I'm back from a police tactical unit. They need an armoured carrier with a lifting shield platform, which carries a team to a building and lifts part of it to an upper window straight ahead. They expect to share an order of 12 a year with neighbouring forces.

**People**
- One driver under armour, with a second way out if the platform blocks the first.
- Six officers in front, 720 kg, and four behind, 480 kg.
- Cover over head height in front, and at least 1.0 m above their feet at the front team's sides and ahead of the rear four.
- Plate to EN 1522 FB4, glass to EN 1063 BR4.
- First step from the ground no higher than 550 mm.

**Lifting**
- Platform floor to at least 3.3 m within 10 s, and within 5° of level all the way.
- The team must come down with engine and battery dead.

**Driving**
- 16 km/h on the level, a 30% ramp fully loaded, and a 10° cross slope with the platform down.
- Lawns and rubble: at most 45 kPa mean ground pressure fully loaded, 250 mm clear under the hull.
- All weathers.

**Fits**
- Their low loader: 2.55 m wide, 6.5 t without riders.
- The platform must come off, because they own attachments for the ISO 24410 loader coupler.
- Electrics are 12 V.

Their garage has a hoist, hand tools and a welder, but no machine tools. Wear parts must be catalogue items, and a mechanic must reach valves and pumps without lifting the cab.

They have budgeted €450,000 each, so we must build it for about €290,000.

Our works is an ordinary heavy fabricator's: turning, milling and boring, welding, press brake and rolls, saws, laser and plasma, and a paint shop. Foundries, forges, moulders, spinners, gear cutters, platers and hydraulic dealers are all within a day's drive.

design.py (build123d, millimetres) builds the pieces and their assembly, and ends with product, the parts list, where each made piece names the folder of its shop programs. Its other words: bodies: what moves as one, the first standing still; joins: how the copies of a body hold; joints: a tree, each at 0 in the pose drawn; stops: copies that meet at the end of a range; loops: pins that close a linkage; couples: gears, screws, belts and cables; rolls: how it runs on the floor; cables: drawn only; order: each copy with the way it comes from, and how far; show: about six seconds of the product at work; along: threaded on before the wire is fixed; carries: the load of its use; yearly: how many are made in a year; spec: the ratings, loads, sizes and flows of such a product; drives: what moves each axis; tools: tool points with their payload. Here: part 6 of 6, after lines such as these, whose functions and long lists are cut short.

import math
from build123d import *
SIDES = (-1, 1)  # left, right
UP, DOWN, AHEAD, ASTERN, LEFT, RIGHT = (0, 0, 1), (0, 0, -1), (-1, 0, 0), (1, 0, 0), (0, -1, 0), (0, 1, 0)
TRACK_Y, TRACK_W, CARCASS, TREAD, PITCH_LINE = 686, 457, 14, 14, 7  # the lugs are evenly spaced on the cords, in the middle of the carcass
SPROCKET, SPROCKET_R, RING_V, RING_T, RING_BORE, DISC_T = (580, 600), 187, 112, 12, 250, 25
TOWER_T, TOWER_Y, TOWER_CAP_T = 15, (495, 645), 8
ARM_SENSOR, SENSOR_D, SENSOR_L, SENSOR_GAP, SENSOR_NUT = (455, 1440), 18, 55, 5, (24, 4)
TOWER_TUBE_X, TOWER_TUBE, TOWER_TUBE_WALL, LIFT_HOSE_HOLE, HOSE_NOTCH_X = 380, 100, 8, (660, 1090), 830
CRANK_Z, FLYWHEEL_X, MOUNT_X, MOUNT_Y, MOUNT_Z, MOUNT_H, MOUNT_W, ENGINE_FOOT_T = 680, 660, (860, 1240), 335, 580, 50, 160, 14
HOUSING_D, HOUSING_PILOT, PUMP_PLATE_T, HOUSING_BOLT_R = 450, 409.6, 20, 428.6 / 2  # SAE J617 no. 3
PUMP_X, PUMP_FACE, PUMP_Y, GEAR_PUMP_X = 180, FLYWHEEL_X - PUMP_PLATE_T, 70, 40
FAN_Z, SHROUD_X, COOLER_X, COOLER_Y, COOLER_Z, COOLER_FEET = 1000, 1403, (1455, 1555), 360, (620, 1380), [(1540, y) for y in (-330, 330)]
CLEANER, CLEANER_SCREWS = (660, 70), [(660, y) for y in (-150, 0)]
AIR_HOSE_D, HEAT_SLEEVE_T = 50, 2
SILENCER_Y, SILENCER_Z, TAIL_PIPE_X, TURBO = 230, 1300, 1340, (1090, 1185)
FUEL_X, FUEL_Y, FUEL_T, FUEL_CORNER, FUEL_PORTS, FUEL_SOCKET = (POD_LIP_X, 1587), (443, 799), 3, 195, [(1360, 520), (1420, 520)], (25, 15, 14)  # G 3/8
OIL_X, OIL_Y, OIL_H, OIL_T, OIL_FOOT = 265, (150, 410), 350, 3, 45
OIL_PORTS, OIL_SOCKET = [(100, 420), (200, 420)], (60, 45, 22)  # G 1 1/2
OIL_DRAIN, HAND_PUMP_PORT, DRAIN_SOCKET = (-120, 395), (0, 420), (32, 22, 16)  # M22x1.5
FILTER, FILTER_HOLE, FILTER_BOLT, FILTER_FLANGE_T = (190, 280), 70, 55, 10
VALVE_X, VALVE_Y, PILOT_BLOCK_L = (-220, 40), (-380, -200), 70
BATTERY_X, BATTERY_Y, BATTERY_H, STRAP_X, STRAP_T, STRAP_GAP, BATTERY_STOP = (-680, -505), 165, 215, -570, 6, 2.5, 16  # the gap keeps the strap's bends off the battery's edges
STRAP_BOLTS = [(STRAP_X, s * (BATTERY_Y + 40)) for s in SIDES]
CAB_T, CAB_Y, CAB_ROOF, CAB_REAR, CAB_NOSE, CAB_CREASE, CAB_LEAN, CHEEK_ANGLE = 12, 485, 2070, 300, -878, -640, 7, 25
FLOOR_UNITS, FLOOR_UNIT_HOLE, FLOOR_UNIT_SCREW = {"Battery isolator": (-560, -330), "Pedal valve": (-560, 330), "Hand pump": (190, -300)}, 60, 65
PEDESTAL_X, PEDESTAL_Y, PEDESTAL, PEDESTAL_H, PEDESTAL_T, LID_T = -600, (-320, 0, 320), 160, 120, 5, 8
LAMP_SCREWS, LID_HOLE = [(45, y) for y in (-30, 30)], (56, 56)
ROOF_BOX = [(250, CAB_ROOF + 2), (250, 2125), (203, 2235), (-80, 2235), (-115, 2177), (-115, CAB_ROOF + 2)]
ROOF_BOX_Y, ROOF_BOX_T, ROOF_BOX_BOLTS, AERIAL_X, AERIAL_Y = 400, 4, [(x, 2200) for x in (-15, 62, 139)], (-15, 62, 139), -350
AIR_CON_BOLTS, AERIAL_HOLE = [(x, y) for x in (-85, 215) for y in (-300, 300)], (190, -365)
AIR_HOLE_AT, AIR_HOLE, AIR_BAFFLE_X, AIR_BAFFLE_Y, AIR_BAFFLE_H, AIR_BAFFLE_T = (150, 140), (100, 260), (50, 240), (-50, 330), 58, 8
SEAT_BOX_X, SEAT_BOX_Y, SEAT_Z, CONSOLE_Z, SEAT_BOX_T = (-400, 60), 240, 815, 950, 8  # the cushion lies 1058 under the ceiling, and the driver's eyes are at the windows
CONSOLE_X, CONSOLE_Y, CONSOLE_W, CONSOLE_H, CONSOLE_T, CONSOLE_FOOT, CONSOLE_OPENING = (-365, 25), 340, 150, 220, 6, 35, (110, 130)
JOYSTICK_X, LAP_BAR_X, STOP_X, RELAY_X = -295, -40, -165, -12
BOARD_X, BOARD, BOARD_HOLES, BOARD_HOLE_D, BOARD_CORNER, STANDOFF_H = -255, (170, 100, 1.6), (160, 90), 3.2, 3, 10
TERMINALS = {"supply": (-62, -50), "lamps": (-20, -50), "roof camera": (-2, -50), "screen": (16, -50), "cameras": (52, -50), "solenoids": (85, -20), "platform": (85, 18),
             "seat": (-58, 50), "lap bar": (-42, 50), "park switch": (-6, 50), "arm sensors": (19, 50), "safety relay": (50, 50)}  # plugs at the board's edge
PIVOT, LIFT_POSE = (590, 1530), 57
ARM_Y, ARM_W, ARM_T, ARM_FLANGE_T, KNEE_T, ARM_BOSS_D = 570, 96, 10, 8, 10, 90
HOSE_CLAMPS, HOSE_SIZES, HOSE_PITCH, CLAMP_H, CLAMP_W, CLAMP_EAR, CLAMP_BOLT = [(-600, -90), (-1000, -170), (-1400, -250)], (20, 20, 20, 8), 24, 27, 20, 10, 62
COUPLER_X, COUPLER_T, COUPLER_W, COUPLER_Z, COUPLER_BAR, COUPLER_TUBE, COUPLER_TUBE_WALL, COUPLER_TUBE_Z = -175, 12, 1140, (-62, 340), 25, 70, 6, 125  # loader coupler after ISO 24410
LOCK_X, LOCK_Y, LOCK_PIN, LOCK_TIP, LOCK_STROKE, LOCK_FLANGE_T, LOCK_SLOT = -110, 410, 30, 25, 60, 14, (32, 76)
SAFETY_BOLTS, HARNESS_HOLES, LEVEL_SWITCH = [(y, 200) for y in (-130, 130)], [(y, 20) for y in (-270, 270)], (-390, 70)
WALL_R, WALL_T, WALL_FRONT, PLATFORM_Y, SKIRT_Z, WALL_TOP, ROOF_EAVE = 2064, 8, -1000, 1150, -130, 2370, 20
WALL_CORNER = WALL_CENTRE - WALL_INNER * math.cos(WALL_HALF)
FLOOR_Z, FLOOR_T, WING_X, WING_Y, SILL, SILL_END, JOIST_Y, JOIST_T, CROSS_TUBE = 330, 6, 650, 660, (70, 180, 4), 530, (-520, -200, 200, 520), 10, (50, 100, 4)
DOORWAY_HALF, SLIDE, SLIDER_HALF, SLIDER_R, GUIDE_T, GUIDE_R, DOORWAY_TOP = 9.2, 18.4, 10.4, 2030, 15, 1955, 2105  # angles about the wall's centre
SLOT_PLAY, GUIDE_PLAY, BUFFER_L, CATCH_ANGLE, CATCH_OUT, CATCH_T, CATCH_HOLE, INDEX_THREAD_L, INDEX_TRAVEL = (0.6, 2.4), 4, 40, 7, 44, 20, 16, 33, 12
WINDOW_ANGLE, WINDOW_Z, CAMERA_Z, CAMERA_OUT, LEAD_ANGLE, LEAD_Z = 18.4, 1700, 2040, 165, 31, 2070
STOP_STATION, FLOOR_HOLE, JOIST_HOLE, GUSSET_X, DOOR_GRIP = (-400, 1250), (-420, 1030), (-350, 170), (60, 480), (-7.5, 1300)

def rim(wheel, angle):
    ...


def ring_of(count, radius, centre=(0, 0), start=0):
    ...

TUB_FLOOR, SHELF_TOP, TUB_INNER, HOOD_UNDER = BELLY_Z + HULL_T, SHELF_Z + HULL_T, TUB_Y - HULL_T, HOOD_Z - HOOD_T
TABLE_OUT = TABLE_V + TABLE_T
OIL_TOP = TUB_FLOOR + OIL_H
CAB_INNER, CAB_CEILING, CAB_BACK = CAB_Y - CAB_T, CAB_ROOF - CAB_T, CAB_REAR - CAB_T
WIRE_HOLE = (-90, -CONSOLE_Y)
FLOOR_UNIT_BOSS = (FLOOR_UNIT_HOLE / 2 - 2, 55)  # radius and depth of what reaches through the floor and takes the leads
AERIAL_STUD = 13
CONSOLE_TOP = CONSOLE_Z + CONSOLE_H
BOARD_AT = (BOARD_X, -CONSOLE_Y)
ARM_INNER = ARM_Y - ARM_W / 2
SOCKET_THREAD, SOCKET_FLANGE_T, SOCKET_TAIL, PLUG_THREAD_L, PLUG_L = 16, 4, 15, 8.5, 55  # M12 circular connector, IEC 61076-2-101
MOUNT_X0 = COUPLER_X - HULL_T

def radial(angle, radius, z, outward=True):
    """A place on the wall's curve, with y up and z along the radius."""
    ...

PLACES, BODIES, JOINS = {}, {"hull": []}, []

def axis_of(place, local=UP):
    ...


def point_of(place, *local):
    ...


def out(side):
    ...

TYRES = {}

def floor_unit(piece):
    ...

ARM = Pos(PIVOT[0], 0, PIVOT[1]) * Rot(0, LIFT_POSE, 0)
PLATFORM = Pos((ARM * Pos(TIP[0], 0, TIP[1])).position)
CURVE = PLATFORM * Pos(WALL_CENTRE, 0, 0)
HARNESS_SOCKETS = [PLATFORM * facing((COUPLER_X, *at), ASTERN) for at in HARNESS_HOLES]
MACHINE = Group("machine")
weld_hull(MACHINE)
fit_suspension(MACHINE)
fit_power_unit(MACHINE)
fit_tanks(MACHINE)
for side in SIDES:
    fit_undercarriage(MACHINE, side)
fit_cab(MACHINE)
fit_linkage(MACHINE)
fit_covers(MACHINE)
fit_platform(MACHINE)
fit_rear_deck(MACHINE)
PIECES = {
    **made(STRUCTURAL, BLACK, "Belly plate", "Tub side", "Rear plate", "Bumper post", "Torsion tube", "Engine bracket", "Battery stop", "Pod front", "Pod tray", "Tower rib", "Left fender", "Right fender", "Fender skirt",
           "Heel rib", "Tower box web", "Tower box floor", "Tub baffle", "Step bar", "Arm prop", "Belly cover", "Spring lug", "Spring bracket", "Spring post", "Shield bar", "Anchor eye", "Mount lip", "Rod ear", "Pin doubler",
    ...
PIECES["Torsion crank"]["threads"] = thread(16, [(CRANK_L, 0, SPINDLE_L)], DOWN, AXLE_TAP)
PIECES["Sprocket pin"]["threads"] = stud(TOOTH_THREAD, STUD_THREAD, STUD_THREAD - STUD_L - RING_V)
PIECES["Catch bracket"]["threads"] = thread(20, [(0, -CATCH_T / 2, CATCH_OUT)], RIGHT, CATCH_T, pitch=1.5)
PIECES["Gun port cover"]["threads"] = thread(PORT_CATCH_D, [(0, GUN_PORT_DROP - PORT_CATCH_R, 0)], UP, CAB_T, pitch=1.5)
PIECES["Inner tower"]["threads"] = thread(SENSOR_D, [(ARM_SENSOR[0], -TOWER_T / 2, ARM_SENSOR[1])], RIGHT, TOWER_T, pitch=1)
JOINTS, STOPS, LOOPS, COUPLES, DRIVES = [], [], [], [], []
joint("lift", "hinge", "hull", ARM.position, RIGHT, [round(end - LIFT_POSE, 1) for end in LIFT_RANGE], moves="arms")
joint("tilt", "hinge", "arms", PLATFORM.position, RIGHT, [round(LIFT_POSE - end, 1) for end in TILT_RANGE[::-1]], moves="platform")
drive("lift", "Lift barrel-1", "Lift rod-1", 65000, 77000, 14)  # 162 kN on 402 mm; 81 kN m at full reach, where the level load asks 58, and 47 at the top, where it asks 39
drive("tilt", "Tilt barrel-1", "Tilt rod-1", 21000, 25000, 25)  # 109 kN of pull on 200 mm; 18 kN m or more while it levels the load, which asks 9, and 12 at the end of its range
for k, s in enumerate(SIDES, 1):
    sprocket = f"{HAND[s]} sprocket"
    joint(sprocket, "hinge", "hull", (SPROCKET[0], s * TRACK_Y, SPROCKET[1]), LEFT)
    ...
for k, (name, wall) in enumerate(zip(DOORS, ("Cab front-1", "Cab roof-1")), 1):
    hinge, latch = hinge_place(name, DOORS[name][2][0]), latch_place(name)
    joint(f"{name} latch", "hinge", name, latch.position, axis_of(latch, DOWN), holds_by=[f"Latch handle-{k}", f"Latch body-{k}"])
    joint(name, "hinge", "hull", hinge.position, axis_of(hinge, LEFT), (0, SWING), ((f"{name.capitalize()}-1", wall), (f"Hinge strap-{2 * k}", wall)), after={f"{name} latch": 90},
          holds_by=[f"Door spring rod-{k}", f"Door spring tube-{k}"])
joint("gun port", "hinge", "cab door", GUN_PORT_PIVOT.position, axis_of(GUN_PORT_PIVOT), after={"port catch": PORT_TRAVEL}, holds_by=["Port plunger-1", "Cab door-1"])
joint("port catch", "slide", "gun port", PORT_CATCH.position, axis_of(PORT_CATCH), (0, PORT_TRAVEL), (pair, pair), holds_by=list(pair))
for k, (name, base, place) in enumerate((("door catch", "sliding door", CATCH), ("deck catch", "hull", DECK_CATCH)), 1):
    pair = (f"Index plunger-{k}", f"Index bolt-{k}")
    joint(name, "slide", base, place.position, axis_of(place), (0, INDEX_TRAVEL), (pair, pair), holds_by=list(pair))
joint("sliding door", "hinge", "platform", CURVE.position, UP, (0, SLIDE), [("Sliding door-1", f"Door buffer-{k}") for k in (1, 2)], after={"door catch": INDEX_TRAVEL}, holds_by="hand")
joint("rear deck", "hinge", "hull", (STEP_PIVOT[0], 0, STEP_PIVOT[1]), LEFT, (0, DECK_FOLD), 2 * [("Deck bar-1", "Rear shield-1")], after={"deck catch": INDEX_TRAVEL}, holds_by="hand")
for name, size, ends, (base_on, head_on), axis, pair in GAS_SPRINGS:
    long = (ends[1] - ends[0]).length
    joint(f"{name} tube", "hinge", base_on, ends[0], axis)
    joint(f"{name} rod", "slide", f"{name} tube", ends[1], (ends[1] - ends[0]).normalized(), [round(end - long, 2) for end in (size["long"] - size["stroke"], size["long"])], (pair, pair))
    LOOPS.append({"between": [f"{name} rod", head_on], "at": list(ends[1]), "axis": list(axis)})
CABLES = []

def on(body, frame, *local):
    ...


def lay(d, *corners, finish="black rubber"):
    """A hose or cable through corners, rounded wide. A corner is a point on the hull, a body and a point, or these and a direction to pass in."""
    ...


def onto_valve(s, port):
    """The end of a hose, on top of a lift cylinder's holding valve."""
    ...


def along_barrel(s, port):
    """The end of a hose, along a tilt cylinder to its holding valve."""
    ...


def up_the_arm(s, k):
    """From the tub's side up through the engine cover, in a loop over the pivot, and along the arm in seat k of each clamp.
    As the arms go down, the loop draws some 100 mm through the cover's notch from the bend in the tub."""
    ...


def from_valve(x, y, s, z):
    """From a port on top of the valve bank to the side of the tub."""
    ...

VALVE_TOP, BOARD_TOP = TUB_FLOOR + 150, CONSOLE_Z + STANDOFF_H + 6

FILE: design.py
def from_board(terminal, *corners):
    """From a plug of the interlock board. Those at its rear end lead down through the shelf."""
    u, v = TERMINALS[terminal]
    x, y = BOARD_AT[0] + u, BOARD_AT[1] + v
    turn_at = (WIRE_HOLE[0] - 18, y, BOARD_TOP + 50) if u == BOARD[0] / 2 else (x, y + math.copysign(40, v), BOARD_TOP + 4)
    return [(x, y, BOARD_TOP), turn_at, *([(*turn_at[:2], corners[0])] if u == BOARD[0] / 2 else corners[:1]), *corners[1:]]


def under_floor(piece, angle, away=0):
    """A terminal or port of a unit in the floor, or a place this far out from it."""
    return tuple(point_of(floor_unit(piece), *rim((0, 0, FLOOR_UNIT_BOSS[0] + away), math.radians(angle)), 15 - FLOOR_UNIT_BOSS[1]))


ISOLATOR, PEDAL, HAND_PUMP = FLOOR_UNITS


def in_loom(side, x, y, *heights):
    """Straight through the grommets of floor and shelf, this far from their middle."""
    return [(WIRE_HOLE[0] + x, side * CONSOLE_Y + y, z) for z in heights]


def on_platform(*points):
    return [on("platform", PLATFORM, *point) for point in points]


def to_camera(s):
    """Up the corner post, out through its gland, and along the wall."""
    way = ((LEAD_ANGLE, WALL_R - 60, 0), (LEAD_ANGLE, WALL_R + 70, 0), (WINDOW_ANGLE, WALL_R + 45, 50), (WINDOW_ANGLE, WALL_R + CAMERA_OUT - 28, 50))
    return [*on_platform((WALL_CORNER + 70, s * 1115, 620), (WALL_CORNER + 70, s * 1060, LEAD_Z)), *(("platform", tuple((CURVE * radial(-s * angle, r, LEAD_Z + rise)).position)) for angle, r, rise in way)]


def through_floor(s, y):
    """Through the outer joist and up through the platform's floor."""
    x, z = JOIST_HOLE
    return on_platform((x, s * 440, z + y), (x, s * 640, z + y), (FLOOR_HOLE[0], s * FLOOR_HOLE[1] + y, 200), (FLOOR_HOLE[0], s * FLOOR_HOLE[1] + y, 420))


def from_socket(s, z=0):
    return on_platform(*((x, s * HARNESS_HOLES[1][0], HARNESS_HOLES[1][1] + z) for x in (COUPLER_X - SOCKET_TAIL, -280)))


MOTOR_BACK, FILTER_PORT_Z = TRACK_Y - TABLE_OUT - 100, OIL_TOP + FILTER_FLANGE_T + 40
for s in SIDES:
    for port in SIDES:  # closed loops to the track motors, and the lift cylinders
        y, z = s * (MOTOR_BACK + 25), SPROCKET[1] + 35 * port
        lay(28, (SPROCKET[0] - 52, y, z), (335, y, z), (335, s * 200, z + 30), (350 if s > 0 else 470, s * PUMP_Y, z + 60))
        x, z = LIFT_HOSE_HOLE[0] + 14 * port, LIFT_HOSE_HOLE[1] + 14 * port
        lay(18, *from_valve(-142, -290 + 30 * port + 12 * s, s, 790 + 12 * port), (x, s * 345, 840), (x, s * 345, z), ("hull", (x, s * TOWER_Y[0], z), out(s)),
            ("hull", (x, s * (ARM_Y + 14 * port), z + 75 + 14 * port), UP), ("hull", (560, s * (ARM_Y + 14 * port), 1320), AHEAD), onto_valve(s, -s * port))
    for k, port in enumerate(SIDES):  # tilt cylinders
        lay(20, *from_valve(-90, -290 + 30 * port + 12 * s, s, 760 - 25 * k), *up_the_arm(s, k), *along_barrel(s, port))
    past_tilt_base = lambda k: [on("arms", ARM, -1590, s * 500, -290 + (k - 2) * HOSE_PITCH + 20), on("arms", ARM, -1750, s * (350 - 25 * (k - 2)), -400)]
    lay(20, *from_valve(-38, -290 + 30 * s, s, 710), *up_the_arm(s, 2), *past_tilt_base(2), (*on("arms", ARM, -1910, s * 360, -700), axis_of(ARM, (-0.5, 0, -1))),
        (*on("platform", PLATFORM, LOCK_X + 30, s * (LOCK_Y - 15), 45 * s), AHEAD))  # one line locks the coupler, the other frees it
    lay(12, *on_platform(*((LOCK_X, t * (LOCK_Y - 32), 45 * s) for t in SIDES)))
    lay(10, (VALVE_X[0] + 26, -290 + 20 * s, VALVE_TOP), (VALVE_X[0] + 26, -290 + 20 * s, 560), (150, s * 110, 530), (480, s * 130, 520), (SPROCKET[0], s * 290, 550), (SPROCKET[0], s * MOTOR_BACK, SPROCKET[1]))  # brake release
    x, z = VALVE_X[0] - PILOT_BLOCK_L / 2 - 12 * s, TUB_FLOOR + 50  # pilot oil from Y4 shifts the motor to its small displacement
    lay(10, (x, VALVE_Y[1], z), (x, -80, z), (-130, -40 + 12 * s, 520), (150, s * 50, 525), (480, s * 110, 540), (SPROCKET[0] - 20, s * 290, 575), (SPROCKET[0] - 20, s * MOTOR_BACK, SPROCKET[1] + 25))
    lay(14, (SPROCKET[0] + 20, s * MOTOR_BACK, SPROCKET[1] + 25), (SPROCKET[0] + 20, s * 250, SPROCKET[1] + 25), (560, s * PUMP_Y, 620))  # the motor's case drains into the pump's
    start = [*from_board("platform", 720), (330, -345, 685)] if s < 0 else [*from_board("cameras", (-150, -425, 1040), *in_loom(-1, -18, -28, 1040, 720)), (0, 60, 720), (330, 160, 800), (560, 345, 760)]
    lay(8, *start, *up_the_arm(s, 3), *past_tilt_base(3),
        (*on("arms", ARM, -1910, s * 330, -700), axis_of(ARM, (-0.5, 0, -1))), (*on("platform", HARNESS_SOCKETS[s > 0], 0, 0, SOCKET_FLANGE_T + PLUG_L - PLUG_THREAD_L), AHEAD))
lay(8, *from_socket(-1), *through_floor(-1, 4.5), *on_platform((STOP_STATION[0], -1110, 560), (STOP_STATION[0], -1110, STOP_STATION[1] - 34)))
lay(8, *from_socket(1, 4), *through_floor(1, 0), *to_camera(1))
lay(6, *from_socket(-1, -4)[:1], *on_platform((-260, -HARNESS_HOLES[1][0], 10), (-260, LEVEL_SWITCH[0], 30), (MOUNT_X0 - 36, LEVEL_SWITCH[0], LEVEL_SWITCH[1])))
lay(8, *from_socket(1, -4), *on_platform((JOIST_HOLE[0], 270, JOIST_HOLE[1])), *through_floor(-1, -4.5), *to_camera(-1))
(x0, z), (x1, _) = FUEL_PORTS
lay(14, *((x0, s * FUEL_Y[0], z) for s in SIDES))  # the tanks' balance line, then fuel feed and return
lay(14, (x1, -FUEL_Y[0], z), (x1, -260, z), (1340, -265, 640), (1100, -270, 900), (1025, -195, 900))
lay(14, (x1, FUEL_Y[0], z), (x1, 0, z + 20), (1390, -190, 560), (1290, -190, 660), (1290, -190, 830))
(x0, z), (x1, _) = OIL_PORTS
lay(50, (x0, OIL_Y[0], z), (x0, -15, z), (x0, -15, CRANK_Z - 70))  # suction of the gear pump, and of the charge pump
lay(38, (x1, OIL_Y[0], z), (x1, 20, z), (x1 + 30, 20, CRANK_Z - 105))
lay(24, (100, -55, CRANK_Z), (100, -150, CRANK_Z), (14, -290, CRANK_Z), (14, -290, VALVE_TOP))  # pressure
lay(24, (VALVE_X[1], -290, 420), (250, -290, 420), (330, -270, 760), (700, -290, 770), (1300, -310, 770), (1370, -320, 660), (COOLER_X[0], -320, 660))  # return, by way of the cooler
lay(24, (COOLER_X[0], 320, 660), (1370, 320, 660), (1280, 315, 790), (1100, 315, 830), (600, 280, 830), (400, FILTER[1], FILTER_PORT_Z), (FILTER[0] + 40, FILTER[1], FILTER_PORT_Z))
lay(18, (220, PUMP_Y, FILTER_PORT_Z - 10), (FILTER[0], FILTER[1] - 40, FILTER_PORT_Z))  # the pump's case drain
lay(12, (240, -PUMP_Y, 620), (240, -230, 620), (VALVE_X[0] + 26, -235, 620), (VALVE_X[0] + 26, -235, VALVE_TOP))  # charge oil to the pilot block
x, z = HAND_PUMP_PORT  # the hand pump's suction, and the loom of its lines to lift and tilt
lay(14, (x, OIL_Y[0], z), (x, -90, z + 20), (130, -170, 700), under_floor(HAND_PUMP, 90, 90), under_floor(HAND_PUMP, 90))
lay(20, under_floor(HAND_PUMP, 180), under_floor(HAND_PUMP, 180, 120), (14, -345, 640), (14, -345, VALVE_TOP))
lay(38, (1310, -100, 1130), (1310, -100, 1345), (COOLER_X[0], -100, 1345))  # coolant
lay(38, (1250, 150, 720), (1260, 290, 715), (COOLER_X[0], 290, 670))
# The clean air hose runs beside the exhaust manifold, and wears a sleeve of aluminised glass cloth from clip to clip
lay(AIR_HOSE_D + 2 * HEAT_SLEEVE_T, (CLEANER[0], 160, 1225), (CLEANER[0], SILENCER_Y, 1085), (TURBO[0] - 150, SILENCER_Y, 1085), finish="aluminium")
lay(40, (972, SILENCER_Y, 1150), (972, SILENCER_Y, 1300), (972, -145, 1300), (972, -145, 1110))  # charge air
# Pilot looms, each with its supply and return: left joystick to pump and valve bank, right joystick and pedal to the spools
STICK_FOOT = [[(JOYSTICK_X, s * CONSOLE_Y, z) for z in (CONSOLE_TOP - 90, 1000)] for s in SIDES]
lay(20, *STICK_FOOT[0], *in_loom(-1, 14, 16, 1045, 720), (150, -200, 800), (290, -55, CRANK_Z + 115))
lay(10, *STICK_FOOT[0], *in_loom(-1, 24, -6, 1030, 640), (VALVE_X[0] + 26, -345, 620), (VALVE_X[0] + 26, -345, VALVE_TOP))
lay(20, *STICK_FOOT[1], *in_loom(1, 5, 0, 1030, 745), (-90, 80, 745), (-90, 20, 420), (-90, VALVE_Y[1] + 70, 420))
lay(14, under_floor(PEDAL, -90), under_floor(PEDAL, -90, 200), (-330, 30, 560), (-38, 0, 420), (-38, VALVE_Y[1] + 70, 420))

# One rail: 12 V from the battery and the 125 A alternator. Its negative lies on engine, hull and the isolator's bar, and every lighter lead has two cores or more.
#   battery - isolator - starter: 70 mm2, unfused, 600 A while cranking
#   isolator - 150 A fuse - alternator: 35 mm2, 125 A
#   isolator - 60 A fuse - air conditioner: 10 mm2, 50 A
#   isolator - 30 A fuse - engine panel: 4 mm2; from its key to the starter and fuel solenoids, and to the board's supply plug, 10 A
#   board F1, 5 A - safety relay. Both its channels run through the cab's stop and the platform's; with the platform off, a bridging plug takes its place
#   safety relay - K1 - solenoid Y1, pilot oil for every axis. K1 pulls in while seat and lap bar are closed, and either the arms are down or the platform is level within 5 degrees
#   K1 - park switch - Y2, pilot oil for travel, and K2 - Y3, brake release. The arms work with the brakes on. After a stop K2 holds for a second while the pumps ramp down
#   K1 - K3 - Y4, full travel speed and the motors' shift lines, and Y5, the tilt spool. K3 pulls in while both arm sensors are covered: with the arms raised, the machine creeps at 0.5 m/s and only the levelling tilts
#   board F2, 10 A - the panel's lamp switch and two lamps, 4 A; roof camera, 0.5 A; screen, 0.7 A
#   board F3, 2 A - the right M12 plug and the two platform cameras, 1 A; F4, 2 A - the left M12 plug and the level switch
#   The cameras' signal cores pass the board's plugs and run on to the screen
#   Pumps, spools and cylinders are steered by pilot oil from joysticks and pedal, and have no driver. Without it the hand pump lowers and levels the platform.
POLE_X, POLE_Z, PANEL = BATTERY_X[0] + 35, TUB_FLOOR + BATTERY_H + 11, (STOP_X, -CONSOLE_Y, CONSOLE_TOP)
lay(16, (POLE_X, -129, POLE_Z), under_floor(ISOLATOR, 180, 110), under_floor(ISOLATOR, 180), finish="red rubber")
lay(16, under_floor(ISOLATOR, 20), under_floor(ISOLATOR, 20, 120), (-300, -120, 560), (300, -170, 520), (560, -270, 620), (760, -285, 700), (960, -285, 700), (975, -229, 721), finish="red rubber")
lay(12, under_floor(ISOLATOR, 55), under_floor(ISOLATOR, 55, 150), (-300, 85, 505), (300, 85, 485), (600, 230, 475), (1130, 205, 540), (1150, 205, 660), (1170, 205, 860), (1190, 205, 890), finish="red rubber")
lay(16, (POLE_X + 9, 120, POLE_Z), (-450, 120, POLE_Z + 35), (-300, 110, 500), (300, 110, 500), (600, 200, 500), (FLYWHEEL_X + 50, 200, 490), (FLYWHEEL_X + 50, *rim((0, CRANK_Z, HOUSING_D / 2), math.radians(-45))))
lay(10, (POLE_X, 129, POLE_Z), (POLE_X, 240, POLE_Z), (STRAP_X, 240, 460), (*STRAP_BOLTS[1], TUB_FLOOR + STRAP_T + 7))
lay(10, (POLE_X, 111, POLE_Z), (POLE_X + 15, 40, POLE_Z + 15), under_floor(ISOLATOR, 90, 150), under_floor(ISOLATOR, 90))
lay(8, under_floor(ISOLATOR, -10), under_floor(ISOLATOR, -10, 150), *in_loom(-1, -4, 27, 700, 1040), (*PANEL[:2], 1100), PANEL)
lay(10, under_floor(ISOLATOR, -40), under_floor(ISOLATOR, -25, 150), *in_loom(-1, 14, -22, 690, 1060), (-20, -452, 1100), (240, -455, 1200), (200, -455, CAB_CEILING - 30), (AIR_HOLE_AT[0], -200, CAB_CEILING - 30),
    (*AIR_HOLE_AT, CAB_CEILING - 30), (*AIR_HOLE_AT, CAB_ROOF))
lay(8, PANEL, (*PANEL[:2], 1090), *in_loom(-1, -2, -26, 1040, 740), (330, -360, 740), (1000, -360, 880), (1060, -220, 880), (1110, -220, 880))
RELAY = (RELAY_X, -CONSOLE_Y, CONSOLE_Z + 115)
for terminal, x, y in (("supply", -60, -400), ("lamps", -30, -400), ("park switch", -30, -280)):
    lay(8, *from_board(terminal, (STOP_X + x, y, 1060), (*PANEL[:2], 1110), PANEL))
lay(10, *from_board("solenoids", 720), (-190, -330, 600), (VALVE_X[0] - PILOT_BLOCK_L / 2, -325, 560), (VALVE_X[0] - PILOT_BLOCK_L / 2, -325, TUB_FLOOR + 140))
lay(6, *from_board("seat", (-300, -225, 960), (-300, -232, 870), (-300, -150, 870)))
lay(6, *from_board("lap bar", (-150, -280, 1080), (LAP_BAR_X, -CONSOLE_Y, 1125), (LAP_BAR_X, -CONSOLE_Y, CONSOLE_TOP)))
lay(8, *from_board("safety relay", (-130, -275, 1090), (RELAY_X, -310, 1105), (RELAY_X, -310, RELAY[2])))
lay(6, RELAY, (*RELAY[:2], 1100), (*PANEL[:2], 1135), PANEL)  # reset
for start, x, y in (([(RELAY_X, -370, RELAY[2]), (RELAY_X, -370, 1100)], LAP_BAR_X, -12), (from_board("screen", (-170, -420, 1060)), STOP_X, 6)):  # stop and screen, across under the floor
    lay(6, *start, *in_loom(-1, -8, y, 1065, 750), *in_loom(1, -22, y, 750, 1060), (x, CONSOLE_Y, 1110), (x, CONSOLE_Y, CONSOLE_TOP))
x, z = ARM_SENSOR  # the two sensors lie in series
TAIL_Y = ARM_INNER - SENSOR_GAP - SENSOR_L
lay(5, *from_board("arm sensors", (-160, -290, 1030), *in_loom(-1, -22, 28, 1030, 700)), (x, -320, 850), (x, -360, z - 20), (x, -TAIL_Y, z))
lay(5, (x, -TAIL_Y, z), (x, -400, z - 10), (x, 400, z - 10), (x, TAIL_Y, z))
UP_THE_WALL = [(-420, -455, 1040), (-600, -455, 1100), (-600, -455, CAB_CEILING - 40)]
for y in PEDESTAL_Y:  # lamps and the roof camera
    top, hole = CAB_ROOF + PEDESTAL_H, (PEDESTAL_X + LID_HOLE[0], y + LID_HOLE[1])
    way = [*UP_THE_WALL, (PEDESTAL_X, y, CAB_CEILING - 40), (PEDESTAL_X, y, CAB_ROOF + 20), (*hole, top - 45), (*hole, top + 90), (PEDESTAL_X + (20 if y else 28), y + 20, top + 90)]
    lay(8, *([PANEL, (*PANEL[:2], 1120), (STOP_X - 40, -450, 1100), *way] if y else from_board("roof camera", *way)))
for x, (u, v) in zip(AERIAL_X, ring_of(3, 2.5)):  # aerials to the screen's radio link
    top, hole = ROOF_BOX[2][1] - AERIAL_STUD + 1, (AERIAL_HOLE[0] + u, AERIAL_HOLE[1] + v)
    lay(4, (x, AERIAL_Y - 3, top), (x + 10, hole[1] - 8, top), (*hole, top), (*hole, CAB_CEILING - 30), (AIR_HOLE_AT[0] + 25 + u, -150, CAB_CEILING - 30 + v),
        (AIR_HOLE_AT[0] + 25 + u, 455, CAB_CEILING - 30 + v), (240 + u, 455 + v, 1200), (STOP_X, 450, 1120 + u), (STOP_X + u, CONSOLE_Y, 1120), (STOP_X + u, CONSOLE_Y, CONSOLE_TOP))

product = {
    "name": "Tracked armoured carrier with a lifting shield platform",
    "yearly": 12,
    "pieces": PIECES,
    "bodies": BODIES,
    "joins": JOINS,
    "joints": JOINTS,
    "stops": STOPS,
    "loops": LOOPS,
    "couples": COUPLES,
    "rolls": {"along": AHEAD, "wheels": [[name, *tyres] for name, tyres in TYRES.items()], "driven_by": "left roller 1"},  # the rollers run on the tracks, and these on the ground
    "drives": DRIVES,
    "tools": [{"on": "Platform floor-1", "at": point_of(PLATFORM, -450, 0, FLOOR_Z), "payload_kg": 720}],
    "cables": CABLES,
    "order": MACHINE.steps,
    "show": [
        {"move": {"lift": -LIFT_POSE, "tilt": LIFT_POSE}, "seconds": 1.5},
        {"move": {"left sprocket": 360, "right sprocket": 360}, "seconds": 1.5},
        {"move": {"lift": 15, "tilt": -15}, "seconds": 2},
        {"move": {"door catch": INDEX_TRAVEL}, "seconds": 0.2},
        {"move": {"sliding door": SLIDE}, "seconds": 1},
    ],
    "carries": [{"on": ["Platform floor-1"], "newtons": 7060}, {"on": ["Deck plate-1"], "newtons": 4710}],
    "spec": {"grams": 5900000, "volts": 12},
}
